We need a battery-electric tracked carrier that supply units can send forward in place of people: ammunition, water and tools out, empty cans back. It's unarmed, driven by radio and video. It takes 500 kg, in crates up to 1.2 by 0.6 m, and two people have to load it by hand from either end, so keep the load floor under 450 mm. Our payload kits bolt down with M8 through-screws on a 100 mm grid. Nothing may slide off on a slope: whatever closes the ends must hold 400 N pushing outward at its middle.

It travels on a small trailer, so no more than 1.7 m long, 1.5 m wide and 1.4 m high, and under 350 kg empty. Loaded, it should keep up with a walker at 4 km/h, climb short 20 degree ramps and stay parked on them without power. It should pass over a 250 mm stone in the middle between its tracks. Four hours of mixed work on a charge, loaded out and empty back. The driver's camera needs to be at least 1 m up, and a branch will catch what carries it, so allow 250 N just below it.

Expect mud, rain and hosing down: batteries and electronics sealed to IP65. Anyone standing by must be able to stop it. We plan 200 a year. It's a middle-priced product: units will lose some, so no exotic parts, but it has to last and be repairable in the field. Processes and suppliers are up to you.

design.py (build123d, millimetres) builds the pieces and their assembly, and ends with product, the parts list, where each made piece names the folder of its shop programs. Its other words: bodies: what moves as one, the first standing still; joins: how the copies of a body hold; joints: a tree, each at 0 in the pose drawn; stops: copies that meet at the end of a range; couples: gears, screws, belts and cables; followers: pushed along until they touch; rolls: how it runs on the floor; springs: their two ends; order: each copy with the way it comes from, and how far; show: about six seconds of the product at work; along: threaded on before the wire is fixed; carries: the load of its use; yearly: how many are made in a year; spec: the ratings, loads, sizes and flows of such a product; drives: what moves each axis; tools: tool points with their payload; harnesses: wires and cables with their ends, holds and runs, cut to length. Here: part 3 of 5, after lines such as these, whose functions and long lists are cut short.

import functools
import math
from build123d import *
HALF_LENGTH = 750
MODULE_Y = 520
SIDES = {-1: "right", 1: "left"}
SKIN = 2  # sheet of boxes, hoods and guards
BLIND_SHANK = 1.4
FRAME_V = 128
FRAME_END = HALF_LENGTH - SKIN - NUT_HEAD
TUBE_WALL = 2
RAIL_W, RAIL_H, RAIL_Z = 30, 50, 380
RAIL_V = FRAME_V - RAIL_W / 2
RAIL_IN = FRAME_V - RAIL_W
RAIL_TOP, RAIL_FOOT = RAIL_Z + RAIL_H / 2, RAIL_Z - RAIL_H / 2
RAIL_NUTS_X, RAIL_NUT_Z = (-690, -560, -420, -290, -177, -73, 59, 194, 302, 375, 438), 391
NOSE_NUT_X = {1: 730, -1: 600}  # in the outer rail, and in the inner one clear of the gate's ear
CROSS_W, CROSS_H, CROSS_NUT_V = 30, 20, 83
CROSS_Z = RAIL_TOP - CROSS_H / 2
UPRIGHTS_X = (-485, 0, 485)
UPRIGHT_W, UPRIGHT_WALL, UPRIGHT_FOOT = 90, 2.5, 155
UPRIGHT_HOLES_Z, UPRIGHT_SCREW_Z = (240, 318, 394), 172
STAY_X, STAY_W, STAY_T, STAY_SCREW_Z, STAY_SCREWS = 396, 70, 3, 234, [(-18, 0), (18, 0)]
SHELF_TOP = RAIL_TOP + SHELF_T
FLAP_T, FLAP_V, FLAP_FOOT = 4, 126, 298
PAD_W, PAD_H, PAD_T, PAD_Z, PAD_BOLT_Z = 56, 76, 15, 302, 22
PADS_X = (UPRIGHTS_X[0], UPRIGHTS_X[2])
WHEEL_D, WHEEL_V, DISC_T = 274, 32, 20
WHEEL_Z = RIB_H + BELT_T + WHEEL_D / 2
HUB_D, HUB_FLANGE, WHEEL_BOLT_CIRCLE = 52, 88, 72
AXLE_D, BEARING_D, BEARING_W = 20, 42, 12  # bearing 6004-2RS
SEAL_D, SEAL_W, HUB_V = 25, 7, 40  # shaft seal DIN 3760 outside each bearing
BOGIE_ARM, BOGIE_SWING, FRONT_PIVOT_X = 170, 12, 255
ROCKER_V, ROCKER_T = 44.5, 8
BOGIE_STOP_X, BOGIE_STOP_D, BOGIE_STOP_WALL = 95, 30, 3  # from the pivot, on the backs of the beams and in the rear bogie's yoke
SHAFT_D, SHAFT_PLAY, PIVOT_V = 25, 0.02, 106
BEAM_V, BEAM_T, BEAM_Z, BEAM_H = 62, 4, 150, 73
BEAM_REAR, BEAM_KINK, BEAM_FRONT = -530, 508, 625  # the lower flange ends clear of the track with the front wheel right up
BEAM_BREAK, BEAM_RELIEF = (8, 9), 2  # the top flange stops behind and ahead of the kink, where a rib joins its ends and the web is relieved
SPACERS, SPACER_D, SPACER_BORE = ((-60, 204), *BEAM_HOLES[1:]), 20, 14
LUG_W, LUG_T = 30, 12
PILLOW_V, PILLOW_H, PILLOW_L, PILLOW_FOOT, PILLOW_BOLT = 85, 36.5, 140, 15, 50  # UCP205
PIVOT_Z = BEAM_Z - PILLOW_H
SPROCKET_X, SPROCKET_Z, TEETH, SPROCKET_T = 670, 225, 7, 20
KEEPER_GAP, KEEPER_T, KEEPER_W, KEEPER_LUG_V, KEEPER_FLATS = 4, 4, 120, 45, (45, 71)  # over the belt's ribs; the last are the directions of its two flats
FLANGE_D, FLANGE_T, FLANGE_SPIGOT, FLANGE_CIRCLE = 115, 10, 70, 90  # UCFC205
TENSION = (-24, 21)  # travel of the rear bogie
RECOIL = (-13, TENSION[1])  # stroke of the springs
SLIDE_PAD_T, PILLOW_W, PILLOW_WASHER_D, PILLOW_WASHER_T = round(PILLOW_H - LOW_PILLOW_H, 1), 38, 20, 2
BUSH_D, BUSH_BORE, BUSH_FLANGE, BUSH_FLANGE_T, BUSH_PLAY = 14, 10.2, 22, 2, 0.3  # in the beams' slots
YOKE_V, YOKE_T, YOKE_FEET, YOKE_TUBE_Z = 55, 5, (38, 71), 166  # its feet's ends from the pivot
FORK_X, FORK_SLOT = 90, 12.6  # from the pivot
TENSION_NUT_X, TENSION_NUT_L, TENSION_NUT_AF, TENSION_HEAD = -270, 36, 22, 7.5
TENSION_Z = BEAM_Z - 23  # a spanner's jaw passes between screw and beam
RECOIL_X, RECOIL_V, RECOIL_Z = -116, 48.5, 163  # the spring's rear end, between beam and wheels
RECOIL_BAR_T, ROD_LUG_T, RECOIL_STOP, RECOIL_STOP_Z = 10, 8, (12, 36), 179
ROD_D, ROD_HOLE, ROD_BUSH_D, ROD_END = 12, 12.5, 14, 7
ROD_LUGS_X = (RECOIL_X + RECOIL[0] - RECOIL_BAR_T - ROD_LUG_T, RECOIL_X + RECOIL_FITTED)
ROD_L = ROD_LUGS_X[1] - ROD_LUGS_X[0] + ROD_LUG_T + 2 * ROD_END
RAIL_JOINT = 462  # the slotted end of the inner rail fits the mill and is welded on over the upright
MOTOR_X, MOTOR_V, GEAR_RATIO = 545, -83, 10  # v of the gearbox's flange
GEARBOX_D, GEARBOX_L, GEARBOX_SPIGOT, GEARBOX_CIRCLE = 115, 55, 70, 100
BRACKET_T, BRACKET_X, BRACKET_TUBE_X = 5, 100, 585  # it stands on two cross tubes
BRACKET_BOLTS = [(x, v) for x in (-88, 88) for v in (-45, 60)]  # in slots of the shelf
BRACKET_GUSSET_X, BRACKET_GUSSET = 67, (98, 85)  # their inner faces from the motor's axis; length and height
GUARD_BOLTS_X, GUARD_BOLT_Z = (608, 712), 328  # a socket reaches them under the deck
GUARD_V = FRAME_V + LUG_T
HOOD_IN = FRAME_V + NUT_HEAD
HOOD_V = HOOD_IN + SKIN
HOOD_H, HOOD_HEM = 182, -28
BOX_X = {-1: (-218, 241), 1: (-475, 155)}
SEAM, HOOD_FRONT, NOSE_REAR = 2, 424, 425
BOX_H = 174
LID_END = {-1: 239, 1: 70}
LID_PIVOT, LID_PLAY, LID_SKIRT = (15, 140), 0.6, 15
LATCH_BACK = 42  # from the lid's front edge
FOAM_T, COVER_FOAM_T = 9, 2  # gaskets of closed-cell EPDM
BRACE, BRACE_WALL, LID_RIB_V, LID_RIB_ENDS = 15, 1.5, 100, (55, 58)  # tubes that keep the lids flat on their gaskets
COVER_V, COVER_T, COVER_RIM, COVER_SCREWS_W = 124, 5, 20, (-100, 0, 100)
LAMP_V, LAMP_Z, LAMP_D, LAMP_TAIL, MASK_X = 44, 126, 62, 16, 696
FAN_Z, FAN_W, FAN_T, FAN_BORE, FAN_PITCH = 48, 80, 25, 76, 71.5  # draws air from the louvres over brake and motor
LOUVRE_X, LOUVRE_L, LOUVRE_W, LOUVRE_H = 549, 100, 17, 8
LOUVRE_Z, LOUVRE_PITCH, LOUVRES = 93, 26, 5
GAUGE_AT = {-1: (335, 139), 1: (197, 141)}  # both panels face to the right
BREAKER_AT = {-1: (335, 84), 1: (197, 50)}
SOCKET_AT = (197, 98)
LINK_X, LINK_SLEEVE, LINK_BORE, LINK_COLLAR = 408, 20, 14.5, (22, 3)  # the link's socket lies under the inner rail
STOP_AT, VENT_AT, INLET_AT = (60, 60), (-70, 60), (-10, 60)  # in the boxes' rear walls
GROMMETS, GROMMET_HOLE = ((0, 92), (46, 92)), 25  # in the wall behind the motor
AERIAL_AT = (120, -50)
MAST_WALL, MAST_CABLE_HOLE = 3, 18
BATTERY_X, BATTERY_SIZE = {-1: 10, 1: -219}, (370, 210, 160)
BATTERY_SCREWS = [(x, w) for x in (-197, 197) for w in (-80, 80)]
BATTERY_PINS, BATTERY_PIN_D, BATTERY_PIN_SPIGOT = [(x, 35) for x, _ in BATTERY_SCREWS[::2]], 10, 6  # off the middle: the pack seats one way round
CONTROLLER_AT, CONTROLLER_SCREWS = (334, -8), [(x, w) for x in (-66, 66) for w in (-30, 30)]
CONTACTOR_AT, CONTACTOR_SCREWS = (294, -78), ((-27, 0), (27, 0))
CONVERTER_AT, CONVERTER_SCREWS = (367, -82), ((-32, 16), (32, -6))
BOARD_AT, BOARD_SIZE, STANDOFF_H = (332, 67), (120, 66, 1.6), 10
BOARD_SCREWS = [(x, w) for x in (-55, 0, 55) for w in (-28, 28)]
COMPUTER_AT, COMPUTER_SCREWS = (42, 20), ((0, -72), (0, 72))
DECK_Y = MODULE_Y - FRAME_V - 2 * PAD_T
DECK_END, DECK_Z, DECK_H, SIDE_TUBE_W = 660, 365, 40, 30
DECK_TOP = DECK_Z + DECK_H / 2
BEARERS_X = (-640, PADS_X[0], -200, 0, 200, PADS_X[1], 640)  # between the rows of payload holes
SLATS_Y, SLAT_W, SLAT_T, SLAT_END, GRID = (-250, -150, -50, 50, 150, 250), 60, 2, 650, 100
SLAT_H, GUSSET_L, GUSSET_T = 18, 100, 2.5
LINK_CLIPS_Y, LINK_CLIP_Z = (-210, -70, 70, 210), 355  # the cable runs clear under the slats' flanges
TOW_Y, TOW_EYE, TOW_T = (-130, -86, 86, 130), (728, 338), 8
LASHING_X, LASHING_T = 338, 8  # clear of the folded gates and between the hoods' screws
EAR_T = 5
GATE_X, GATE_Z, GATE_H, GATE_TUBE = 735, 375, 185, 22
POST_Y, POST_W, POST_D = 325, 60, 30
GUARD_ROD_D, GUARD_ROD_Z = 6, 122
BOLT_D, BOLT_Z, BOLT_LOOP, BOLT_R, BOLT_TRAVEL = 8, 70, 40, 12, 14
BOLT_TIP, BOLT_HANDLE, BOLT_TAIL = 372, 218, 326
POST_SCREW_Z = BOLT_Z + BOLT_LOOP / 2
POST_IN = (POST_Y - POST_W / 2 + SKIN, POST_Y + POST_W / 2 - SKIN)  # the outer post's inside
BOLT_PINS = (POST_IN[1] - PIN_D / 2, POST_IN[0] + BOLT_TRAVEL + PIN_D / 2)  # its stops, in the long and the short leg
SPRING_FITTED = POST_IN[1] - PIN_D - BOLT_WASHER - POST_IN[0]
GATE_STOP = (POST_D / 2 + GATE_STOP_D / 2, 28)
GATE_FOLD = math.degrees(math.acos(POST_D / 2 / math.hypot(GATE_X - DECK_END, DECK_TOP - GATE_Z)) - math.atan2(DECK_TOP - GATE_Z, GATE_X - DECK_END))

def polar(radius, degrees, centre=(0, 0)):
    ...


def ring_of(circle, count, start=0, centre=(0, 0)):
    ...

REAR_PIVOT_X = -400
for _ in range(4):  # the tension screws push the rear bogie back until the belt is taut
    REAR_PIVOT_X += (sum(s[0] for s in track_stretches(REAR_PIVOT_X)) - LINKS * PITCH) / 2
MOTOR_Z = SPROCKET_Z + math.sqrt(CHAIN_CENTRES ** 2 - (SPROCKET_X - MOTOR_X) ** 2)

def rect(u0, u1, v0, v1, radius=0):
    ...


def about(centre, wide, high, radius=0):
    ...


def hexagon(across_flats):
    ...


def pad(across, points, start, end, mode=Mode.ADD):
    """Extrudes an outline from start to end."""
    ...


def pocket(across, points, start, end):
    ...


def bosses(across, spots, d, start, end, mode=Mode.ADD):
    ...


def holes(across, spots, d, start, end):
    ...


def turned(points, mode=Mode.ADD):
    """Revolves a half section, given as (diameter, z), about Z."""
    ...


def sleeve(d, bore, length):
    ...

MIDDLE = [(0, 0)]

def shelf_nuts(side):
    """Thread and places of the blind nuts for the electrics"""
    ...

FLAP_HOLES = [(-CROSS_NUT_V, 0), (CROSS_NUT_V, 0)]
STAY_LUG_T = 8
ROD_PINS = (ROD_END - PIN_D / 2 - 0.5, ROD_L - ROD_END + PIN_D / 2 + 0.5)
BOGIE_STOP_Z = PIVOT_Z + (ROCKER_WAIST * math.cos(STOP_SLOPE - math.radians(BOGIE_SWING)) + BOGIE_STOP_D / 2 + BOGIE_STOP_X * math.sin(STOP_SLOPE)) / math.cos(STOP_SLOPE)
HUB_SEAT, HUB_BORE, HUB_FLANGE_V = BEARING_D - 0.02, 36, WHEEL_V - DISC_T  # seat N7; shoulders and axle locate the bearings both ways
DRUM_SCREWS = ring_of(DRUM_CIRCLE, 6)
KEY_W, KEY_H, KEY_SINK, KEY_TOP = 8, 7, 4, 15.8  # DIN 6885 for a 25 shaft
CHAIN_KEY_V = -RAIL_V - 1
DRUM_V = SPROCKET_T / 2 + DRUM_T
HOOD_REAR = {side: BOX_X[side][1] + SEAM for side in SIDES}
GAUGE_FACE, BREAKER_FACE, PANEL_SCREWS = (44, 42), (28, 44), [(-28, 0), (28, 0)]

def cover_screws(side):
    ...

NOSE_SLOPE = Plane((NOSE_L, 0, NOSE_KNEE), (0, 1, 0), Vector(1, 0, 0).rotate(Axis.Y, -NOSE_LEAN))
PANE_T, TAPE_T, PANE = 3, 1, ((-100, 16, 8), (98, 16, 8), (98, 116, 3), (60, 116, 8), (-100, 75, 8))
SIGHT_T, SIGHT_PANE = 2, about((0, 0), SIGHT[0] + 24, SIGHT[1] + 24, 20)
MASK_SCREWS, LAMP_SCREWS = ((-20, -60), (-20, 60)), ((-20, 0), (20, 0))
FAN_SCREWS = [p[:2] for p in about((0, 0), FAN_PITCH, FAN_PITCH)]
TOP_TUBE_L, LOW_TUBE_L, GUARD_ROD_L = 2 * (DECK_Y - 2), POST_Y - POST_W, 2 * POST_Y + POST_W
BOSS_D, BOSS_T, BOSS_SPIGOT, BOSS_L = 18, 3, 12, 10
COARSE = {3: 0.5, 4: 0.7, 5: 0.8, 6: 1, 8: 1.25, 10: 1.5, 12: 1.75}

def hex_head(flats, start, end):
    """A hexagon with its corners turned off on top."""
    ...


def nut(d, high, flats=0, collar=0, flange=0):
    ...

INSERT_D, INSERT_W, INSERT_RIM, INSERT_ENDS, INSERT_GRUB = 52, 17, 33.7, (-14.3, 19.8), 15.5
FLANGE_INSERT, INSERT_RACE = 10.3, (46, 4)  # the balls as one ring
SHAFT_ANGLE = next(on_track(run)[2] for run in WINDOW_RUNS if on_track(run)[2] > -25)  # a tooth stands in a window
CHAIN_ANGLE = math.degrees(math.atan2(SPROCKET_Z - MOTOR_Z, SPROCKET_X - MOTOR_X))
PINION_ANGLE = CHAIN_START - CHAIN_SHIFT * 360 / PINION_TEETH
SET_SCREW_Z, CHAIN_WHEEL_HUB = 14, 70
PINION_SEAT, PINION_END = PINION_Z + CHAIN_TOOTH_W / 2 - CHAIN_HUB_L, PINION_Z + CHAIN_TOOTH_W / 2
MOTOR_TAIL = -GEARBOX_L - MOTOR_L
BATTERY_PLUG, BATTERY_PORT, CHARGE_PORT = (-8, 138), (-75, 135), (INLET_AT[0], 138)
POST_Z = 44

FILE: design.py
def make_positioning_aerial():
    with BuildPart() as piece:
        turned([(0, -12), (12, -12), (12, 0), (46, 0), (44, 18, 6), (18, 26, 4), (16, 36, 6), (0, 36)])
    return piece.part


def make_pressure_vent():
    with BuildPart() as piece:
        turned([(6, -10), (12, -10), (12, 0), (17, 0), (17, 6, 2), (0, 6), (0, 3), (6, 3)])
    return piece.part


def make_fitting_nut():
    return nut(12, 4, flats=17)


def make_gland_nut():
    return nut(16, 5, flats=22)


LINK_D, CLIP_H, LINK_MOUTH, LINK_TAIL = 7, 7, 6, 10


def make_link_socket():  # M12 A-coded, IEC 61076-2-101
    with BuildPart() as piece:
        bosses("Z", MIDDLE, 16, -LINK_TAIL, 0)
        hex_head(19, 0, LINK_MOUTH)
        holes("Z", MIDDLE, 12, LINK_MOUTH - 4, LINK_MOUTH)
    return piece.part


def make_payload_socket():
    with BuildPart() as piece:
        turned([(0, -14), (16, -14), (16, 0), (26, 0), (26, 4), (22, 4), (22, 16, 2), (0, 16)])
    return piece.part


make_charge_inlet = make_payload_socket
GROMMET_WAYS = ring_of(10, 3, 90)


def sealing_grommet(hole, panel, ways, cable):
    """Keeps the weather of nose or mast out of the control hood; slit, so that it closes round finished cables. Drawn free: hole and cables squeeze it by an eighth"""
    neck = hole + 1.6
    with BuildPart() as piece:
        turned([(0, 2), (hole + 6, 2, 1), (hole + 6, 0), (neck, 0), (neck, -panel), (neck + 2, -panel), (hole - 1, -panel - 2.5), (0, -panel - 2.5)])
        holes("Z", ways, cable - 0.6, -panel - 2.5, 2)
    return piece.part


def make_phase_grommet():
    return sealing_grommet(GROMMET_HOLE, SKIN, GROMMET_WAYS, 6.5)


def make_signal_grommet():
    return sealing_grommet(GROMMET_HOLE, SKIN, GROMMET_WAYS, 5.6)


def make_mast_grommet():
    return sealing_grommet(MAST_CABLE_HOLE, COVER_T, MIDDLE, 5.5)


def make_link_clip():
    with BuildPart() as piece:
        pad("X", rect(-7, 7, 0, 14, 3), -6, 6)
        turned([(0, 0), (6.3, 0), (6.3, -TUBE_WALL - 0.1), (7.3, -TUBE_WALL - 0.1), (5, -7), (0, -7)])
        pocket("Z", about((0, 0), 2.4, 8), -7, 0)
        holes("X", [(0, CLIP_H)], LINK_D, -6, 6)
    return piece.part


def make_tube_plug():
    """Its ribs, 0.8 over the bore, are drawn pressed flat"""
    grip = GATE_TUBE - 2 * TUBE_WALL + 0.05
    with BuildPart() as piece:
        turned([(0, 1.2), (GATE_TUBE, 1.2, 1), (GATE_TUBE, 0), (grip, 0), (grip, -10), (grip - 2, -12), (14, -12), (14, -1), (0, -1)])
    return piece.part


STOP_CABLE_D = 6


def make_cable_clip():
    with BuildPart() as piece:
        pad("Z", about((0, 0), 20, 20, 2), 0, 2)
        pad("X", rect(-5, 5, 1, 12, 2), -5, 5)
        holes("X", [(0, CLIP_H)], STOP_CABLE_D, -5, 5)
    return piece.part


TIE_H = 4.5


def make_tie_mount():
    with BuildPart() as piece:
        pad("Z", about((0, 0), 19, 19, 2), 0, 1.5)
        pad("Z", about((0, 0), 12, 9, 1), 0, TIE_H)
        pocket("X", rect(-2.5, 2.5, 1.5, 3.2), -6, 6)
    return piece.part


STOP_DEEP = 47


def make_stop_button():
    with BuildPart() as piece:
        turned([(0, -15), (22, -15), (22, 0), (29.5, 0), (29.5, 11, 1), (18.2, 11), (18.2, 1), (0, 1)])
    return piece.part


def make_stop_button_head():
    with BuildPart() as piece:
        turned([(0, 6), (18, 6), (18, 20), (40, 22, 1), (40, 37, 6), (0, 39)])
    return piece.part


def make_stop_button_nut():
    return sleeve(29, 22, 6)


def make_stop_contacts():
    with BuildPart() as piece:
        pad("Z", about((0, 0), 30, 36, 2), -STOP_DEEP, -15)
    return piece.part


LATCH_GRIP, LATCH_CAM, LATCH_RAMP = HOOD_H - BOX_H + SKIN, 34, 8


def make_latch_barrel():
    with BuildPart() as piece:
        bosses("Z", MIDDLE, 19, 0.2 - LATCH_GRIP, 1)
        Box(19, 16, 3 * LATCH_GRIP, mode=Mode.INTERSECT)
        turned([(0, 0.8), (23, 0.8), (23, 1.8), (21, 2.5), (0, 2.5)])
        holes("Z", MIDDLE, 13.1, -LATCH_GRIP, 2.5)
    return piece.part


def make_latch_cam():
    with BuildPart() as piece:
        bosses("Z", MIDDLE, 13, -LATCH_GRIP, 2.5)
        pad("Z", [(-8, -8, 8), (LATCH_CAM, -8), (LATCH_CAM, 8, 3), (-8, 8, 8)], -LATCH_GRIP - 2, -LATCH_GRIP)
        pad("X", [(-8, -LATCH_GRIP), (-23, -LATCH_GRIP - LATCH_RAMP), (-23, -LATCH_GRIP - LATCH_RAMP - 2), (-8, -LATCH_GRIP - 2)], 12, LATCH_CAM)  # the ramp draws the lid down
        pad("Z", hexagon(8), -LATCH_GRIP - 5, -LATCH_GRIP - 2)
        pocket("Z", about((0, 0), 2, 10), -1, 2.5)
    return piece.part


def make_latch_seal():
    return sleeve(23, 19, 1)


def make_latch_nut():
    return nut(19, 3, flats=22)


def make_wheel_seal():
    """Its lips are drawn as they sit on the spacer, with the dust lip at +z."""
    with BuildPart() as piece:
        turned([(BEARING_D + 0.2, 0), (BEARING_D + 0.2, SEAL_W), (SEAL_D, SEAL_W), (SEAL_D, SEAL_W - 0.6), (SEAL_D + 3, SEAL_W - 2), (SEAL_D, 2), (SEAL_D, 1.5), (SEAL_D + 2, 0.5),
                (SEAL_D + 6, 0.5), (SEAL_D + 6, SEAL_W - 2), (BEARING_D - 4, SEAL_W - 2), (BEARING_D - 4, 0)])
    return piece.part


def make_wheel_bearing_inner_ring():
    return sleeve(27, AXLE_D, BEARING_W)


def make_wheel_bearing_outer_ring():
    with BuildPart() as piece:
        turned([(27.1, 0.3), (36, 0.3), (36, 0), (BEARING_D, 0, 0.6), (BEARING_D, BEARING_W, 0.6), (36, BEARING_W), (36, BEARING_W - 0.3), (27.1, BEARING_W - 0.3)])
    return piece.part


# Layout, in the order of assembly
PLACES, BODIES, JOINS, JOINTS, COUPLES, FOLLOWERS, STOPS, SPRINGS, DRIVES, ORDER = {}, {"hull": []}, [], [], [], [], [], [], [], []
UP, DOWN, FORE, AFT, LEFT, RIGHT = (0, 0, 1), (0, 0, -1), (1, 0, 0), (-1, 0, 0), (0, 1, 0), (0, -1, 0)


def seat(x, y, z, z_dir=UP, x_dir=None):
    return Location(Plane((x, y, z), x_dir or (LEFT if z_dir[0] else FORE), z_dir))


def on_edge(x, ya, yb, z):
    """The place of a flat piece that stands between two values of y."""
    return seat(x, max(ya, yb), z, RIGHT)


def heading(degrees):
    x, z = polar(1, degrees)
    return x, 0, z


def copies(piece, places, body=None, **joins):
    """Places copies of a piece and joins each to the copies named; gives their names."""
    places = places if isinstance(places, list) else [places]
    have = PLACES.setdefault(piece, [])
    names = [f"{piece}-{len(have) + k + 1}" for k in range(len(places))]
    have += places
    if body:
        BODIES.setdefault(body, []).extend(names)
    JOINS.extend([name, other, kind] for name in names for kind, others in joins.items() for other in others)
    return names


def step(steps, names, way=None, travel=40, **words):
    steps.append({"put": list(names), **({"from": list(way), "travel": travel} if way else {}), **words})
    return names


def fit(steps, piece, places, way=None, travel=40, body=None, **joins):
    return step(steps, copies(piece, places, body, **joins), way, travel)


def group(steps, name, inner, way=None, travel=100, **words):
    steps.append({"group": name, "steps": inner})
    step(steps, ["@" + name], way, travel, **words)


def joint(name, kind, on, at, axis, **words):
    JOINTS.append({"name": name, "type": kind, "on": on, "moves": name, "at": list(at), "axis": list(axis), **words})


def lay_cargo_frame(steps):
    bearers = []
    tubes = fit(steps, "Side tube", Pos(0, SIDE_TUBE_W / 2 - DECK_Y, DECK_Z))
    bearers += fit(steps, "Deck bearer", [Pos(x, 0, DECK_Z) * Rot(0, 0, 0 if x > 0 else 180) for x in BEARERS_X], UP, 60, weld=tubes)
    tubes += fit(steps, "Side tube", Pos(0, DECK_Y - SIDE_TUBE_W / 2, DECK_Z), LEFT, weld=bearers)
    ears, stops = {}, {}
    for way, side_tube in zip((-1, 1), tubes):
        for piece, x in zip(("Slotted cargo pad", "Cargo pad"), PADS_X):
            plate = fit(steps, piece, on_edge(x, way * DECK_Y, way * (DECK_Y + PAD_T), PAD_Z), (0, way, 0), weld=[side_tube])
            gussets = [Pos(x + web * (DECK_H + GUSSET_T) / 2, way * DECK_Y, DECK_Z) * Rot(0, 0, 90 + 90 * way) for web in (-1, 1)]
            fit(steps, "Pad gusset", gussets, DOWN, weld=plate + [side_tube, bearers[BEARERS_X.index(x)]])
        for end in (1, -1):
            ear = Pos(end * GATE_X, way * (DECK_Y + EAR_T / 2), GATE_Z) * Rot(0, 0, 90 - 90 * end)
            ears[end, way] = fit(steps, "Gate ear", ear, (0, way, 0), weld=[side_tube])
            pin = seat(end * (GATE_X + GATE_STOP[0]), way * (DECK_Y + EAR_T), GATE_Z + GATE_STOP[1], (0, -way, 0))
            stops[end, way] = fit(steps, "Gate stop", pin, (0, way, 0), weld=ears[end, way])[0]
        eyes = [on_edge(end * LASHING_X, way * DECK_Y, way * (DECK_Y + LASHING_T), DECK_TOP) for end in (1, -1)]
        fit(steps, "Lashing eye", eyes, (0, way, 0), weld=[side_tube])
    fit(steps, "Towing lug", [Pos(TOW_EYE[0], y, TOW_EYE[1]) for y in TOW_Y], FORE, 60, weld=bearers[-1:])
    fit(steps, "Deck slat", [Pos(0, y, DECK_TOP) for y in SLATS_Y], UP, weld=bearers)
    fit(steps, "Link clip", [seat(PADS_X[1] - DECK_H / 2, y, LINK_CLIP_Z, AFT) for y in LINK_CLIPS_Y], AFT, 20, snap=bearers[-2:-1])
    for end, name, folded in ((1, "front gate", 0), (-1, "rear gate", GATE_FOLD)):
        lay_gate(steps, end, name, folded, stops[end, end], tubes[end > 0])

def lay_gate(frame_steps, end, name, folded, stop, side_tube):
    here = Pos(end * GATE_X, 0, GATE_Z) * Rot(0, 0, 90 - 90 * end) * Rot(0, -folded, 0)
    plane, steps = Plane(here), []
    upward, flange = tuple(plane.z_dir), POST_Y + POST_W / 2
    posts = fit(steps, "Gate post", here, body=name)
    for way in (-1, 1):
        out = (0, end * way, 0)
        low = fit(steps, "Gate low tube", here * seat(0, way * POST_W / 2, 0, (0, way, 0)), out, body=name, weld=posts[:1])
        posts = posts + fit(steps, "Gate post", here * Pos(0, way * POST_Y, 0), out, body=name, weld=low)
        fit(steps, "Gate boss", here * seat(0, way * flange, 0, (0, -way, 0)), out, body=name, weld=posts[-1:])
    rail = fit(steps, "Gate top tube", here * seat(0, -TOP_TUBE_L / 2, GATE_H, LEFT), upward, body=name, weld=posts)
    fit(steps, "Gate rod", here * seat(0, -GUARD_ROD_L / 2, GUARD_ROD_Z, LEFT), LEFT, GUARD_ROD_L + 10, body=name, weld=posts)
    for way in (-1, 1):
        fit(steps, "Tube plug", here * seat(0, way * TOP_TUBE_L / 2, GATE_H, (0, way, 0)), (0, end * way, 0), 20, body=name, press=rail)
        fit(steps, "Hood screw", here * seat(0, way * (POST_IN[0] - SKIN), POST_SCREW_Z, (0, -way, 0)), (0, -end * way, 0), 20, name)
        fit(steps, "Post nut", here * seat(0, way * POST_IN[0], POST_SCREW_Z, (0, way, 0)), (0, end * way, 0), 16, name)
    group(frame_steps, name, steps, path=[list(plane.z_dir * 25), [0, 0, 150]])
    for way in (-1, 1):
        fit(frame_steps, "Gate pivot", here * seat(0, way * (flange + BOSS_T + 10), 0, (0, way, 0)), (0, end * way, 0), body=name)
    steps, drawn = frame_steps, {}  # a gate gets its bolts once it hangs
    from_foot = [list(plane.z_dir * -30), list(plane.x_dir * -40)]
    for way in (-1, 1):
        body = f"{name} {SIDES[end * way]} bolt"
        spring = step(steps, copies("Bolt spring", here * seat(0, way * POST_IN[0], BOLT_Z, (0, way, 0)), name), path=from_foot)
        step(steps, copies("Spring washer", here * seat(0, way * (POST_IN[0] + SPRING_FITTED), BOLT_Z, (0, way, 0)), body), path=from_foot)
        bolt = fit(steps, "Gate bolt", here * Pos(0, way * BOLT_TIP, BOLT_Z) * Rot(0, 0, 90 - 90 * way), (0, -end * way, 0), 90, body=body)
        pins = step(steps, copies("Bolt pin", here * Pos(0, way * BOLT_PINS[0], BOLT_Z - 8), body, press=bolt), path=from_foot)
        pins = pins + step(steps, copies("Bolt pin", here * seat(-8, way * BOLT_PINS[1], BOLT_Z + BOLT_LOOP, FORE), body, press=bolt),
                           path=[list(plane.x_dir * -15), list(plane.z_dir * 40), list(plane.x_dir * -60)])
        tips = [list(plane.from_local_coords((0, way * (POST_IN[0] + y), BOLT_Z))) for y in (0, SPRING_FITTED)]
        SPRINGS.append({"copy": spring[0], "from": [name, tips[0]], "to": [body, tips[1]]})
        joint(body, "slide", name, tips[1], (0, -end * way, 0), range=[0, BOLT_TRAVEL])
        STOPS.extend({"joint": body, "at": at, "between": [pin, posts[1 + (way > 0)]]} for at, pin in zip((0, BOLT_TRAVEL), pins))
        drawn[body] = BOLT_TRAVEL
    joint(name, "hinge", "hull", (end * GATE_X, 0, GATE_Z), (0, -end, 0), range=[-folded, GATE_FOLD - folded], after=drawn, holds_by="hand")
    STOPS.extend([{"joint": name, "at": -folded, "between": [posts[2], stop]}, {"joint": name, "at": GATE_FOLD - folded, "between": [posts[2], side_tube]}])


def module_seat(side):
    return lambda x, v, z, *ways: seat(x, side * (MODULE_Y + v), z, *ways)


def lay_frame(steps, side):
    at, mid = module_seat(side), side * MODULE_Y
    rails = {1: fit(steps, "Outer rail", at(0, RAIL_V, RAIL_Z))}
    end = FRAME_END - CROSS_W / 2
    tubes = fit(steps, "Cross tube", [at(x, 0, CROSS_Z) for x in (-end, *UPRIGHTS_X, BRACKET_TUBE_X, end)], UP, weld=rails[1])
    rails[-1] = fit(steps, "Inner rail", at(0, -RAIL_V, RAIL_Z), (0, -side, 0), weld=tubes[:3])
    fronts = {1: rails[1], -1: fit(steps, "Chain rail", at(0, -RAIL_V, RAIL_Z), (0, -side, 0), weld=tubes[3:] + rails[-1])}
    for way in (1, -1):
        fit(steps, "Rail cap", at(FRAME_END - SKIN, way * RAIL_V, RAIL_Z, FORE), FORE, weld=fronts[way])
        uprights = fit(steps, "Upright", [at(x, way * RAIL_V, UPRIGHT_FOOT, UP, (side * way, 0, 0)) for x in UPRIGHTS_X], DOWN, weld=rails[way])
    JOINS.append([uprights[-1], fronts[-1][0], "weld"])
    keeper_lugs = fit(steps, "Keeper lug", [at(SPROCKET_X, v, SPROCKET_Z) for v in (-KEEPER_LUG_V, KEEPER_LUG_V)], DOWN, weld=tubes[-1:])
    fit(steps, "Belt keeper", at(SPROCKET_X, 0, SPROCKET_Z), DOWN, weld=keeper_lugs)
    fit(steps, "Beam stay", on_edge(STAY_X, mid - side * RAIL_IN, mid - side * (RAIL_IN + STAY_T), STAY_SCREW_Z), DOWN, weld=rails[-1])
    fit(steps, "Guard lug", [on_edge(x, mid - side * FRAME_V, mid - side * GUARD_V, GUARD_BOLT_Z) for x in GUARD_BOLTS_X], (0, -side, 0), weld=fronts[-1])
    pads = [fit(steps, "Module pad", at(x, -FRAME_V, PAD_Z, (0, -side, 0)), (0, -side, 0), weld=[upright]) for x, upright in zip(PADS_X, uprights[::2])]
    clinched = []  # the sheet flows into a groove of each clinch nut as it is pressed in; here and on the boxes the shanks are plain
    sheet = fit(clinched, f"{SIDES[side].title()} shelf", Pos(0, mid, RAIL_TOP), weld=rails[1] + rails[-1] + fronts[-1] + tubes)
    fit(clinched, "Battery pin", [Pos(BATTERY_X[side] + x, mid + w, SHELF_TOP) for x, w in BATTERY_PINS], UP, 10, weld=sheet)
    for d, spots in shelf_nuts(side):
        fit(clinched, f"Blind clinch nut M{d}", [seat(x, mid + w, RAIL_TOP, DOWN) for x, w in spots], DOWN, 10, press=sheet)
    group(steps, f"{SIDES[side]} shelf", clinched, UP)
    fit(steps, "Link sleeve", at(LINK_X, -RAIL_V, RAIL_FOOT - LINK_COLLAR[1]), DOWN, 60, weld=rails[-1] + sheet)
    fit(steps, "Link socket", at(LINK_X, -RAIL_V, RAIL_FOOT - LINK_COLLAR[1], DOWN), DOWN, 20)
    for x, module_pad in zip(PADS_X, pads):
        fit(steps, "Pad dowel", at(x, -FRAME_V - 1, PAD_Z, (0, -side, 0)), (0, -side, 0), press=module_pad)
    for way in (1, -1):
        spots = (*RAIL_NUTS_X, NOSE_NUT_X[way])
        nuts = [copies("Rivet nut", at(x, way * FRAME_V, RAIL_NUT_Z, (0, side * way, 0)), crimp=(rails if x < RAIL_JOINT else fronts)[way])[0] for x in spots]
        step(steps, nuts, (0, side * way, 0), 20)
        fit(steps, "Rivet nut", [at(way * FRAME_END, v, CROSS_Z, (way, 0, 0)) for v, _ in FLAP_HOLES], (way, 0, 0), 20, crimp=[tubes[-(way > 0)]])
    fit(steps, "Mud flap", at(-FRAME_END - FLAP_T, 0, CROSS_Z, FORE), AFT)
    fit(steps, "Flap strip", at(-FRAME_END - FLAP_T, 0, CROSS_Z, AFT), AFT)
    fit(steps, "Flange screw", [at(-FRAME_END - FLAP_T - SKIN, v, CROSS_Z, AFT) for v, _ in FLAP_HOLES], AFT)


def lay_motor(module_steps, side):
    at, name, inward, outward, steps = module_seat(side), SIDES[side], (0, -side, 0), (0, side, 0), []
    output, rotor, keyway = f"{name} gearbox output", f"{name} rotor", heading(PINION_ANGLE)
    bracket = fit(steps, "Motor bracket", at(MOTOR_X, MOTOR_V, SHELF_TOP, UP, (side, 0, 0)))
    gussets = [at(MOTOR_X + way * (BRACKET_GUSSET_X + BRACKET_T / 2), MOTOR_V, SHELF_TOP + BRACKET_T, UP, (side, 0, 0)) for way in (-1, 1)]
    fit(steps, "Motor gusset", gussets, UP, weld=bracket)
    fit(steps, "Cable clip", [at(x, v, SHELF_TOP + BRACKET_T) for x, v in LAMP_CLIPS], UP, glue=bracket)
    flange, shaft = at(MOTOR_X, MOTOR_V, MOTOR_Z, inward, AFT), at(MOTOR_X, MOTOR_V, MOTOR_Z, inward, keyway)
    tail = flange * Pos(0, 0, MOTOR_TAIL)
    stator, carrier, sun = copies("Motor stator", flange), copies("Gearbox carrier", shaft, output), copies("Motor rotor", flange, rotor)
    step(steps, copies("Gearbox housing", flange) + copies("Motor housing", flange) + stator + carrier + sun + copies("Brake body", tail) + copies("Brake disc", tail, rotor), outward)
    fit(steps, "Motor screw", [flange * Pos(*spot, BRACKET_T) for spot in ring_of(GEARBOX_CIRCLE, 4, 45)], inward)
    fit(steps, "Pinion key", shaft * Pos(SHAFT_D / 2 - KEY_SINK, 0, (PINION_SEAT + PINION_END) / 2), keyway, 10, output)
    pinion = fit(steps, "Chain pinion", at(MOTOR_X, -RAIL_V, MOTOR_Z, outward, keyway), inward, body=output)
    fit(steps, "Pinion washer", shaft * Pos(0, 0, PINION_END), inward, body=output)
    fit(steps, "Pinion screw", shaft * Pos(0, 0, PINION_END + 1.5), inward, body=output)
    group(module_steps, f"{name} gear motor", steps, UP)
    fit(module_steps, "Motor screw", [at(MOTOR_X + x, v, SHELF_TOP + BRACKET_T) for x, v in BRACKET_BOLTS], UP, 25)
    fit(module_steps, "Motor nut", [at(MOTOR_X + x, v, RAIL_TOP, DOWN) for x, v in BRACKET_BOLTS], DOWN)
    for body in (output, rotor):
        joint(body, "hinge", "hull", flange.position, LEFT)
    COUPLES.append({"follows": rotor, "drive": output, "ratio": GEAR_RATIO, "between": sun + carrier, "unit": True})
    # 4.77 N m x 10 x 25 / 15 x 0.94 = 75 N m at 38 A, 180 at 91 A; 4.9 km/h at rated torque and 7.3 with the field weakened.
    DRIVES.append({"joint": f"{name} drive", "by": stator + sun, "rated": 75, "peak": 180, "speed": 1600, "brake": True})
    return pinion


def lay_wheel(bogie_steps, side, bogie, x, name):
    at, inward, outward, steps = module_seat(side), (0, -side, 0), (0, side, 0), []
    axis = at(x, 0, WHEEL_Z, outward)
    hub = fit(steps, "Wheel hub", axis, body=name)
    for way in (-1, 1):
        if way > 0:
            fit(steps, "Bearing spacer", axis * Pos(0, 0, BEARING_W - WHEEL_V), outward, 70, bogie)
        face = at(x, way * (WHEEL_V - BEARING_W), WHEEL_Z, (0, side * way, 0))
        step(steps, copies("Wheel bearing outer ring", face, name, press=hub) + copies("Wheel bearing inner ring", face, bogie), (0, side * way, 0))
        fit(steps, "Wheel seal", at(x, way * WHEEL_V, WHEEL_Z, (0, side * way, 0)), (0, side * way, 0), 20, name, press=hub)
        fit(steps, "Wheel spacer", at(x, way * WHEEL_V, WHEEL_Z, (0, side * way, 0)), (0, side * way, 0), 20, bogie)
        fit(steps, "Wheel disc", at(x, way * HUB_FLANGE_V, WHEEL_Z, (0, side * way, 0)), (0, side * way, 0), body=name)
    spots = ring_of(WHEEL_BOLT_CIRCLE, 4, 45, (x, WHEEL_Z))
    fit(steps, "Wheel bolt", [at(u, WHEEL_V, z, outward) for u, z in spots], outward, 90, name)
    fit(steps, "Wheel nut", [at(u, -WHEEL_V, z, inward) for u, z in spots], inward, body=name)
    group(bogie_steps, name, steps, UP, 200)
    fit(bogie_steps, "Wheel axle", at(x, -ROCKER_V - ROCKER_T, WHEEL_Z, outward), inward, 120, bogie)
    fit(bogie_steps, "Axle washer", at(x, ROCKER_V + ROCKER_T, WHEEL_Z, outward), outward, body=bogie)
    fit(bogie_steps, "Axle screw", at(x, ROCKER_V + ROCKER_T + 2.5, WHEEL_Z, outward), outward, body=bogie)
    joint(name, "hinge", bogie, axis.position, LEFT)


def discs_of(wheel):
    return [copy for copy in BODIES[wheel] if copy.startswith("Wheel disc")]


def lay_yoke(bogie_steps, side, body):
    """Gives the cheek and fork of its inner and outer half, and the two stops on the left."""
    at, steps, halves, stops = module_seat(side), [], {}, {}
    tie = fit(steps, "Yoke tube", at(REAR_PIVOT_X, -YOKE_V, YOKE_TUBE_Z, (0, side, 0)), body=body)
    for way in (-1, 1):
        out, hand = (0, side * way, 0), (side * way, 0, 0)
        cheek = fit(steps, "Yoke cheek", at(REAR_PIVOT_X, way * YOKE_V, PIVOT_Z, UP, hand), out, body=body, weld=tie)
        spots = [at(REAR_PIVOT_X + u, way * ROCKER_V, BOGIE_STOP_Z, out) for u in (BOGIE_STOP_X, -BOGIE_STOP_X)]
        stops[side * way] = fit(steps, "Yoke stop", spots, UP, body=body, weld=cheek)
        halves[way] = cheek, fit(steps, "Yoke fork", at(REAR_PIVOT_X + FORK_X + YOKE_T / 2, way * PILLOW_V, TENSION_Z, UP, hand), FORE, body=body, weld=cheek)
    group(bogie_steps, f"{SIDES[side]} yoke", steps, UP, 200)
    return halves, stops[1]


def lay_bogie(gear_steps, side, rear, stops=None):
    """The front bogie is bolted to the beams, under their stops. The rear one slides, and takes its stops along."""
    at, steps, yoke, bushes = module_seat(side), [], {}, []
    x, name = REAR_PIVOT_X if rear else FRONT_PIVOT_X, f"{SIDES[side]} {'rear' if rear else 'front'} bogie"
    carrier, kind, base = (f"{SIDES[side]} tensioner", "Low pillow", BEAM_Z - SLIDE_PAD_T) if rear else (None, "Pillow", BEAM_Z)
    shaft = fit(steps, "Pivot shaft", at(x, 0, PIVOT_Z, LEFT), body=name)
    for way in (-1, 1):
        rocker = fit(steps, "Rocker", on_edge(x, side * MODULE_Y + way * ROCKER_V, side * MODULE_Y + way * (ROCKER_V + ROCKER_T), PIVOT_Z), (0, way, 0), 80, name, weld=shaft)
    joint(name, "hinge", carrier or "hull", (x, side * MODULE_Y, PIVOT_Z), LEFT, range=[-BOGIE_SWING, BOGIE_SWING], holds_by="load")  # the ground swings it
    for k, arm in enumerate((BOGIE_ARM, -BOGIE_ARM)):
        lay_wheel(steps, side, name, x + arm, f"{SIDES[side]} wheel {2 * rear + k + 1}")
    if rear:
        yoke, stops = lay_yoke(steps, side, carrier)
    STOPS.extend({"joint": name, "at": end, "between": rocker + [stop]} for end, stop in zip((-BOGIE_SWING, BOGIE_SWING), stops))
    for way in (-1, 1):
        out = (0, side * way, 0)
        fit(steps, "Pivot spacer", at(x, way * (ROCKER_V + ROCKER_T), PIVOT_Z, out), out, 60, name)
        block, ring = at(x, way * PILLOW_V, PIVOT_Z, out, UP), at(x, way * PILLOW_V, PIVOT_Z, out, DOWN)
        step(steps, copies(f"{kind} block", block, carrier) + copies(f"{kind} outer ring", block, carrier) + copies(f"{kind} inner ring", ring, name), out, 60)
        fit(steps, "Grub screw", ring * seat(SHAFT_D / 2 + 5, 0, INSERT_GRUB, FORE), DOWN, 10, name)
        if rear:
            fit(steps, "Slide pad", at(x, way * PILLOW_V, base), UP, body=carrier)
            fit(steps, "Pillow washer", [at(x + u, way * PILLOW_V, base) for u in (-PILLOW_BOLT, PILLOW_BOLT)], UP, body=carrier)
    group(gear_steps, name, steps, DOWN, 200)
    bolt, head, under = ("Yoke bolt", BUSH_PLAY + BUSH_FLANGE_T, YOKE_T) if rear else ("Pillow bolt", 0, PILLOW_WASHER_T)
    for u in (-PILLOW_BOLT, PILLOW_BOLT):
        for way in (-1, 1):
            into_channel = [[0, 0, 47], [0, 70 * side * way, 0]]
            if rear:
                bushes += step(gear_steps, copies("Slide bush", at(x + u, way * PILLOW_V, base + PILLOW_WASHER_T), carrier), path=into_channel)
            step(gear_steps, copies(bolt, at(x + u, way * PILLOW_V, BEAM_Z + BEAM_T + head), carrier), path=into_channel)
        if not rear:
            fit(gear_steps, "Pillow washer", [at(x + u, v, base - PILLOW_FOOT, DOWN) for v in (-PILLOW_V, PILLOW_V)], DOWN)
        fit(gear_steps, "Lock nut", [at(x + u, v, base - PILLOW_FOOT - under, DOWN) for v in (-PILLOW_V, PILLOW_V)], DOWN, body=carrier)
    return yoke, bushes


# The tension screw sets the spring's preload. To change the track it is backed off until the spring rests on its lug and the head meets the fork.
TENSION_TURN = [run / COARSE[12] * 360 for run in (-RECOIL[1], FORK_X - YOKE_FEET[1] - TENSION_HEAD - RECOIL[0])]


def lay_recoil(gear_steps, side, way, stops):
    """The spring, bar and tension screw of one beam; gives the bar's joint, the screw's joint and the screw."""
    at, name, steps, v = module_seat(side), f"{SIDES[side]} {'outer' if way > 0 else 'inner'}", [], way * RECOIL_V
    body, turning, eye = f"{name} recoil bar", f"{name} tension screw", at(RECOIL_X - RECOIL_BAR_T, v, RECOIL_Z, FORE)
    bar = fit(steps, "Recoil bar", at(0, 0, TENSION_Z + (TENSION_NUT_AF + RECOIL_BAR_T) / 2, (0, 0, side * way)), body=body)
    fit(steps, "Tension nut", at(TENSION_NUT_X, way * PILLOW_V, TENSION_Z, FORE), DOWN, body=body, weld=bar)
    spring_seat = fit(steps, "Recoil seat", eye, FORE, body=body, weld=bar)
    fit(steps, "Rod bush", eye, FORE, body=body, press=spring_seat)
    screw, threaded = at(REAR_PIVOT_X + YOKE_FEET[1] + TENSION_HEAD, way * PILLOW_V, TENSION_Z, AFT), []
    pusher = fit(threaded, "Tension screw", screw, body=turning)
    fit(threaded, "Jam nut", at(TENSION_NUT_X, way * PILLOW_V, TENSION_Z, AFT), FORE, 130, body)
    group(steps, turning, threaded, AFT, 130)
    group(gear_steps, body, steps, DOWN)
    tips = [at(x, v, RECOIL_Z, FORE) for x in (ROD_LUGS_X[1], RECOIL_X)]
    spring = fit(gear_steps, "Recoil spring", tips[1], DOWN)
    rod_end = ROD_LUGS_X[0] - ROD_END
    rod = fit(gear_steps, "Recoil rod", at(rod_end, v, RECOIL_Z, FORE), FORE, ROD_L + 10)
    fit(gear_steps, "Bolt pin", [at(rod_end + u, v, RECOIL_Z - 8) for u in ROD_PINS], UP, press=rod)
    SPRINGS.append({"copy": spring[0], "from": ["hull", list(tips[0].position)], "to": [body, list(tips[1].position)]})
    joint(body, "slide", "hull", tips[1].position, FORE, range=list(RECOIL))
    STOPS.extend({"joint": body, "at": end, "between": spring_seat + [stop]} for end, stop in zip(RECOIL, stops))
    joint(turning, "screw", body, screw.position, FORE, pitch=COARSE[12], range=TENSION_TURN)
    return body, turning, pusher


def lay_track(gear_steps, side):
    """The slack loop is wrapped round the sprocket and the front bogie. The rear bogie is then set into it, lifted to the beams and pushed back."""
    return step(gear_steps, copies("Rubber track", Pos(0, side * MODULE_Y, 0)), in_place="wound")[0]


def lay_running_gear(module_steps, side, pinion):
    at, name, inward, outward, steps = module_seat(side), SIDES[side], (0, -side, 0), (0, side, 0), []
    drive, keyway, beams, stops, recoil_stops, spacers = f"{name} drive", heading(SHAFT_ANGLE), {}, {}, {}, []
    for way in (-1, 1):
        out = (0, side * way, 0)
        beams[way] = fit(steps, f"{SIDES[side * way].title()} hand beam", at(0, way * BEAM_V, BEAM_Z), out if spacers else None, weld=spacers)
        spots = [FRONT_PIVOT_X + u for u in (BOGIE_STOP_X, -BOGIE_STOP_X)]
        stops[side * way] = fit(steps, "Bogie stop", [at(x, way * ROCKER_V, BOGIE_STOP_Z, out) for x in spots], UP, 60, weld=beams[way])
        spacers = spacers or fit(steps, "Beam spacer", [at(x, -BEAM_V, z, outward) for x, z in SPACERS], outward, weld=beams[way])
        kink = fit(steps, "Beam rib", at(BEAM_KINK - BEAM_BREAK[0] + LUG_T / 2, way * BEAM_V, BEAM_Z, UP, (side * way, 0, 0)), out, weld=beams[way])
        faces = [side * (MODULE_Y + way * v) for v in (RAIL_IN - LUG_T, RAIL_IN)]
        lugs = fit(steps, "Beam lug", [on_edge(x, *faces, UPRIGHT_SCREW_Z) for x in UPRIGHTS_X], out, weld=beams[way])
        JOINS.append([lugs[-1], kink[0], "weld"])
        rod_lugs = fit(steps, "Rod lug", [at(x + ROD_LUG_T / 2, way * RECOIL_V, RECOIL_Z, UP, (side * way, 0, 0)) for x in ROD_LUGS_X], DOWN, 60, weld=beams[way])
        block = at(RECOIL_X + RECOIL[1] + RECOIL_STOP[0] / 2, way * (BEAM_V - RECOIL_STOP[0] / 2), RECOIL_STOP_Z)
        recoil_stops[way] = rod_lugs[:1] + fit(steps, "Recoil stop", block, UP, 60, weld=beams[way])
    fit(steps, "Stay lug", on_edge(STAY_X, side * (MODULE_Y - RAIL_IN), side * (MODULE_Y - RAIL_IN + STAY_LUG_T), STAY_SCREW_Z), UP, weld=beams[-1])
    pushers = {way: lay_recoil(steps, side, way, recoil_stops[way]) for way in (-1, 1)}
    axis, wheel = at(SPROCKET_X, 0, SPROCKET_Z, outward, keyway), []
    fit(wheel, "Sprocket hub", axis, body=drive)
    fit(wheel, "Sprocket drum", axis * Pos(0, 0, SPROCKET_T / 2), inward, 60, drive)
    sprocket = fit(wheel, "Track sprocket", axis * Pos(0, 0, -SPROCKET_T / 2), inward, 60, drive)
    fit(wheel, "Sprocket drum", axis * seat(0, 0, -SPROCKET_T / 2, DOWN), inward, body=drive)
    fit(wheel, "Sprocket screw", [axis * seat(*spot, -DRUM_V, DOWN) for spot in DRUM_SCREWS], inward, 60, drive)
    group(steps, f"{name} sprocket", wheel, FORE, 160)
    fit(steps, "Sprocket spacer", at(SPROCKET_X, WHEEL_V, SPROCKET_Z, outward), FORE, 90, drive)
    keyed = []
    fit(keyed, "Drive shaft", axis, body=drive)
    fit(keyed, "Sprocket key", axis * Pos(SHAFT_D / 2 - KEY_SINK, 0, 0), keyway, 10, drive)
    group(steps, f"{name} shaft", keyed, inward, 220)
    fit(steps, "Sprocket spacer", at(SPROCKET_X, -WHEEL_V, SPROCKET_Z, inward), inward, 120, drive)
    for way in (-1, 1):
        out, back = (0, side * way, 0), (0, -side * way, 0)
        ring = at(SPROCKET_X, way * (BEAM_V + BEAM_T + FLANGE_INSERT), SPROCKET_Z, out, heading(-45))
        housing = copies("Flange bearing", at(SPROCKET_X, way * (BEAM_V + BEAM_T), SPROCKET_Z, out))
        step(steps, housing + copies("Flange outer ring", ring) + copies("Flange inner ring", ring, drive), out, 90)
        fit(steps, "Grub screw", ring * seat(SHAFT_D / 2 + 5, 0, INSERT_GRUB, FORE), heading(-45), 10, drive)
        spots = ring_of(FLANGE_CIRCLE, 4, 0, (SPROCKET_X, SPROCKET_Z))
        fit(steps, "Bearing bolt", [at(x, way * (BEAM_V + BEAM_T + FLANGE_T), z, out) for x, z in spots], out)
        for pair, clear in ((spots[::2], [0, 0, 110]), (spots[1::2], [110, 0, 0])):
            step(steps, copies("Lock nut", [at(x, way * BEAM_V, z, back) for x, z in pair]), path=[[0, 17 * back[1], 0], clear])
    for turn in (0, 180):
        fit(steps, "Chain wheel key", axis * Rot(0, 0, turn) * Pos(SHAFT_D / 2 - KEY_SINK, 0, CHAIN_KEY_V), heading(SHAFT_ANGLE + turn), 10, drive)
    hub = at(SPROCKET_X, -RAIL_V, SPROCKET_Z, inward, keyway)
    chain_wheel = fit(steps, "Chain wheel", hub, inward, body=drive)
    fit(steps, "Set screw", hub * seat(0, -SHAFT_D / 2 - 12, SET_SCREW_Z, RIGHT), tuple(-Plane(hub).y_dir), 30, drive)
    joint(drive, "hinge", "hull", axis.position, LEFT)
    lay_bogie(steps, side, rear=False, stops=stops[1])
    belt = lay_track(steps, side)
    yoke, bushes = lay_bogie(steps, side, rear=True)
    joint(f"{name} tensioner", "slide", "hull", (REAR_PIVOT_X, side * MODULE_Y, BEAM_Z), FORE, range=list(TENSION), holds_by="load")  # the track draws it against the springs
    STOPS.extend({"joint": f"{name} tensioner", "at": end, "between": [bushes[0], beams[-1][0]]} for end in TENSION)
    for way, (bar, turning, screw) in pushers.items():
        cheek, fork = yoke[way]
        FOLLOWERS.append({"joint": bar, "between": screw + cheek, "toward": -1})
        STOPS.append({"joint": turning, "at": TENSION_TURN[1], "between": screw + fork})
    group(module_steps, f"{name} running gear", steps, DOWN, 200)
    for way in (-1, 1):
        out = (0, side * way, 0)
        fit(module_steps, "Beam screw with thread lock", [at(x, way * (RAIL_IN + UPRIGHT_WALL), UPRIGHT_SCREW_Z, out) for x in UPRIGHTS_X], out)
    fit(module_steps, "Hood screw", [at(STAY_X + x, -RAIL_IN - STAY_T, STAY_SCREW_Z, inward) for x, _ in STAY_SCREWS], inward)
    chain = step(module_steps, copies("Roller chain", at(MOTOR_X, -RAIL_V, MOTOR_Z, RIGHT, heading(CHAIN_ANGLE))), in_place="threaded")
    COUPLES.insert(0, {"follows": f"{name} gearbox output", "drive": drive, "between": pinion + chain_wheel, "belt": chain[0]})
    for road_wheel in [f"{name} wheel {k + 1}" for k in range(4)]:
        COUPLES.extend({"follows": road_wheel, "drive": drive, "between": [disc] + sprocket, "belt": belt} for disc in discs_of(road_wheel))  # the track lies on both discs
    fit(module_steps, f"{name.title()} chain guard", at(SPROCKET_X, -GUARD_V, SPROCKET_Z), inward, 70)
    fit(module_steps, "Hood screw", [at(x, -GUARD_V - SKIN, GUARD_BOLT_Z, inward) for x in GUARD_BOLTS_X], inward)


def shelf_seat(side):
    return lambda x, w, z=0, *ways: seat(x, side * MODULE_Y + w, SHELF_TOP + z, *ways)


def lay_electrics(steps, side):
    at = shelf_seat(side)
    units = [("Motor controller", CONTROLLER_AT, CONTROLLER_SCREWS), ("Contactor", CONTACTOR_AT, CONTACTOR_SCREWS), ("Voltage converter", CONVERTER_AT, CONVERTER_SCREWS)]
    # Controller, converter and computer lie in heat paste on the shelf, whose underside is in the open air.
    for piece, spot, screws in units + [("Computer", COMPUTER_AT, COMPUTER_SCREWS)] * (side > 0):
        fit(steps, piece, at(*spot), UP)
        fit(steps, "Unit screw with thread lock", [at(*spot) * Pos(*screw, 4) for screw in screws], UP)
    fit(steps, "Tie mount", at(*TIE_AT, POST_Z - 4), UP, glue=[f"Motor controller-{1 + (side > 0)}"])
    fit(steps, "Board standoff", [at(*BOARD_AT) * Pos(*screw) for screw in BOARD_SCREWS], UP)
    fit(steps, "Module board", at(*BOARD_AT, STANDOFF_H), UP)
    fit(steps, "Board screw", [at(*BOARD_AT) * Pos(*screw, STANDOFF_H + BOARD_SIZE[2]) for screw in BOARD_SCREWS], UP)
    lamp, back = [], at(MASK_X, side * LAMP_V, LAMP_Z, FORE)
    fit(lamp, "Lamp bracket", at(MASK_X, 0))
    step(lamp, copies("Lamp", back) + copies("Lamp lens", back), FORE)
    fit(lamp, "Bracket screw", [back * seat(*screw, -SKIN, DOWN) for screw in LAMP_SCREWS], AFT)
    fan, rotor = at(MASK_X - SKIN, 0, FAN_Z, AFT), f"{SIDES[side]} fan"
    step(lamp, copies("Fan frame", fan) + copies("Fan rotor", fan, rotor), AFT)
    fit(lamp, "Fan screw", [fan * seat(*screw, -SKIN, DOWN) for screw in FAN_SCREWS], FORE)
    joint(rotor, "hinge", "hull", fan.position, FORE)
    group(steps, f"{SIDES[side]} lamp", lamp, UP)
    fit(steps, "Bracket screw", [at(MASK_X + x, w, SKIN) for x, w in MASK_SCREWS], UP)


def hood_screws(steps, side, rear, front):
    for way in (-1, 1):
        spots = [shelf_seat(side)(x, way * HOOD_V, RAIL_NUT_Z - SHELF_TOP, (0, way, 0)) for x in (*RAIL_NUTS_X, NOSE_NUT_X[side * way]) if rear < x < front]
        fit(steps, "Hood screw", spots, (0, way, 0), 18)


def panel_fitting(steps, piece, lock_nut, place, thick=SKIN):
    out = tuple(Plane(place).z_dir)
    fit(steps, piece, place, out, 25)
    fit(steps, lock_nut, place * seat(0, 0, -thick, DOWN), tuple(-Vector(out)), 20)


STOP_CLIPS_X, STOP_CLIP_Z, LAMP_CLIPS = (-370, -230, -90, 50), 120, ((622, 30), (502, 30))
TIE_AT, WALL_TIE_AT, GAUGE_TIE_X = (313, -18), (25, 122), {-1: 200, 1: 70}

def lay_boxes(steps, side):
    at, name, title, rear, (box_rear, box_front) = shelf_seat(side), SIDES[side], SIDES[side].title(), HOOD_REAR[side], BOX_X[side]
    inner = []
    hood = fit(inner, f"{title} control hood", at(rear, 0))
    hood_rib = fit(inner, "Hood rib", at(rear, 0), AFT, weld=hood)
    wall = fit(inner, "Drive wall", at(HOOD_FRONT - SKIN / 2, 0, 0, UP, (side, 0, 0)), FORE, weld=hood)
    if side < 0:
        fit(inner, "Switch plate", at(BREAKER_AT[side][0], -HOOD_V, BREAKER_AT[side][1], RIGHT), RIGHT, weld=hood)
        fit(inner, "Tie mount", at(HOOD_FRONT - SKIN, *WALL_TIE_AT, AFT, UP), AFT, glue=wall)
    fit(inner, "Blind clinch nut M5", [at(rear + x, w, HOOD_H - SKIN, DOWN) for x, w in cover_screws(side)], DOWN, 10, press=hood)
    fit(inner, "Seam gasket", at(rear - SEAM - 1, 0), AFT, glue=hood_rib)
    for pieces, (x, z), plate in ((["Charge gauge"], GAUGE_AT[side], 0), (["Breaker", "Breaker rocker"], BREAKER_AT[side], SKIN * (side < 0))):
        step(inner, [copies(piece, at(x, -HOOD_IN, z, LEFT, AFT))[0] for piece in pieces], path=[[0, 20, 0], [0, 0, -200]])
        fit(inner, "Panel screw", [at(x + u, -HOOD_V - plate, z, RIGHT) for u, _ in PANEL_SCREWS], RIGHT)
    if side > 0:
        panel_fitting(inner, "Payload socket", "Gland nut", at(SOCKET_AT[0], -HOOD_V, SOCKET_AT[1], RIGHT))
    # Hood and box stay on for life, or are cut free with a knife: every screw of the electrics lies under the cover's or the lid's opening.
    step(steps, copies(f"{title} hood sealant", at(rear, 0), glue=hood + hood_rib + wall + [f"{title} shelf-1"]), in_place="poured")
    group(steps, f"{name} hood", inner, UP, 220)
    hood_screws(steps, side, rear, HOOD_FRONT)
    for piece, (v, z), across in zip(("Phase grommet", "Signal grommet"), GROMMETS, (LEFT, RIGHT)):  # once lugs and plugs are through the wall
        fit(steps, piece, at(HOOD_FRONT, side * v, z, FORE, across), FORE, 15, press=wall)
    inner = []
    box = fit(inner, f"{title} battery box", at(box_rear, 0))
    wall = fit(inner, f"{title} rear wall", at(box_rear, 0), AFT, weld=box)
    fit(inner, "Box rib", at(box_front - SKIN, 0), FORE, weld=box)
    if side > 0:
        fit(inner, "Roof brace", at(LID_END[side] + 1 + BRACE / 2, SKIN - FRAME_V, BOX_H - SKIN - BRACE / 2, LEFT), DOWN, weld=box)  # takes the latch's pull
    pivot = (box_rear + LID_PIVOT[0], LID_PIVOT[1])
    for way in (-1, 1):
        fit(inner, "Blind clinch nut M6", at(pivot[0], way * HOOD_IN, pivot[1], (0, -way, 0)), (0, -way, 0), 10, press=box)
    panel_fitting(inner, "Pressure vent", "Fitting nut", at(box_rear, *VENT_AT, AFT))
    panel_fitting(inner, "Charge inlet", "Gland nut", at(box_rear, *INLET_AT, AFT))
    if side > 0:
        panel_fitting(inner, "Positioning aerial", "Fitting nut", at(*AERIAL_AT, BOX_H))
        button = at(box_rear, *STOP_AT, AFT)
        step(inner, copies("Stop button", button) + copies("Stop button head", button, "stop button"), AFT)
        fit(inner, "Stop button nut", button * seat(0, 0, -SKIN, DOWN), FORE)
        fit(inner, "Stop contacts", button, FORE)
        joint("stop button", "slide", "hull", button.position, FORE, range=[0, 5], holds_by=["Stop button head-1", "Stop button-1"])  # it latches inside the bought unit
        fit(inner, "Cable clip", [at(x, HOOD_IN, STOP_CLIP_Z, RIGHT) for x in STOP_CLIPS_X], RIGHT, glue=box)
    fit(inner, "Tie mount", at(GAUGE_TIE_X[side], -HOOD_IN, BATTERY_PORT[1], LEFT, UP), LEFT, glue=box)
    fit(inner, f"{title} lid gasket", at(box_rear, 0, (BOX_H + HOOD_H - SKIN - FOAM_T) / 2), UP, glue=box)  # drawn free; the lid squeezes it by a third
    group(steps, f"{name} box", inner, path=[[-2, 0, 0], [0, 0, 220]])
    hood_screws(steps, side, box_rear, box_front)
    step(steps, copies(f"{title} box sealant", at(box_rear, 0), glue=box + wall + [f"{title} shelf-1"]), in_place="poured")
    fit(steps, "Battery pack", at(BATTERY_X[side], 0), UP, 200)
    fit(steps, "Battery screw with thread lock", [at(BATTERY_X[side] + x, w, 4) for x, w in BATTERY_SCREWS], UP, 200)
    inner, lid_body, latch_body = [], f"{name} lid", f"{name} latch"
    cover = fit(inner, f"{title} lid", at(box_rear, 0), body=lid_body)
    under = HOOD_H - SKIN - BRACE / 2
    ribs = fit(inner, f"{title} lid rib", [at(box_rear + LID_RIB_ENDS[0], way * LID_RIB_V, under, FORE) for way in (-1, 1)], DOWN, body=lid_body, weld=cover)
    fit(inner, "Lid brace", at(LID_END[side] - LID_RIB_ENDS[1] - BRACE / 2, BRACE / 2 - LID_RIB_V, under, LEFT), DOWN, body=lid_body, weld=cover + ribs)
    latch = at(LID_END[side] - LATCH_BACK, 0, HOOD_H)
    fit(inner, "Latch seal", latch, UP, body=lid_body)
    barrel = fit(inner, "Latch barrel", latch, UP, body=lid_body)
    fit(inner, "Latch nut", latch * seat(0, 0, -SKIN, DOWN), DOWN, body=lid_body)
    cam = fit(inner, "Latch cam", latch, DOWN, body=latch_body)
    group(steps, lid_body, inner, path=[[-12, 0, 0], [0, 0, 80]])
    for way in (-1, 1):
        fit(steps, "Lid pivot", at(pivot[0], way * (HOOD_IN + BLIND_SHANK + 4), pivot[1], (0, way, 0)), (0, way, 0))
    joint(lid_body, "hinge", "hull", at(pivot[0], 0, pivot[1]).position, RIGHT, range=[0, LID_SWING], after={latch_body: 90}, holds_by="hand")  # open, it leans past centre
    STOPS.append({"joint": lid_body, "at": LID_SWING, "between": cover + wall})
    joint(latch_body, "hinge", lid_body, latch.position, UP, range=[0, 90], holds_by=cam + barrel)  # its detent and O-ring are inside the bought latch


LID_HEEL = (LID_PIVOT[0] + SKIN, HOOD_H - SKIN - LID_PIVOT[1])  # its rear edge, which comes to rest on the rear wall
LID_SWING = math.degrees(math.atan2(LID_HEEL[1], LID_HEEL[0]) + math.acos(LID_PIVOT[0] / math.hypot(*LID_HEEL)))


def lay_nose(steps, side):
    at, inner = shelf_seat(side), []
    shell = fit(inner, f"{SIDES[side].title()} nose", at(NOSE_REAR, 0))
    fit(inner, "Louvre plate", at(LOUVRE_X, side * (HOOD_IN - SKIN), LOUVRE_Z, (0, side, 0), (-side, 0, 0)), (0, -side, 0), weld=shell)
    slope, hand = at(NOSE_REAR, 0) * Location(NOSE_SLOPE) * Pos(0, 0, -SKIN), Rot(0, 90 - 90 * side, 0)
    tape = fit(inner, "Window tape", slope * Pos(0, 0, -TAPE_T / 2) * hand, AFT, glue=shell)
    fit(inner, "Window", slope * Pos(0, 0, -TAPE_T - PANE_T / 2) * hand, AFT, glue=tape)
    sight = at(MOTOR_X, -side * HOOD_IN, MOTOR_Z - SHELF_TOP, (0, side, 0))
    tape = fit(inner, "Sight tape", sight * Pos(0, 0, TAPE_T / 2), (0, side, 0), glue=shell)
    fit(inner, "Sight pane", sight * Pos(0, 0, TAPE_T + SIGHT_T / 2), (0, side, 0), glue=tape)
    group(steps, f"{SIDES[side]} nose", inner, FORE, 340)
    hood_screws(steps, side, NOSE_REAR, HALF_LENGTH)
    fit(steps, "Hood screw", [at(HALF_LENGTH, w, CROSS_Z - SHELF_TOP, FORE) for w, _ in FLAP_HOLES], FORE)
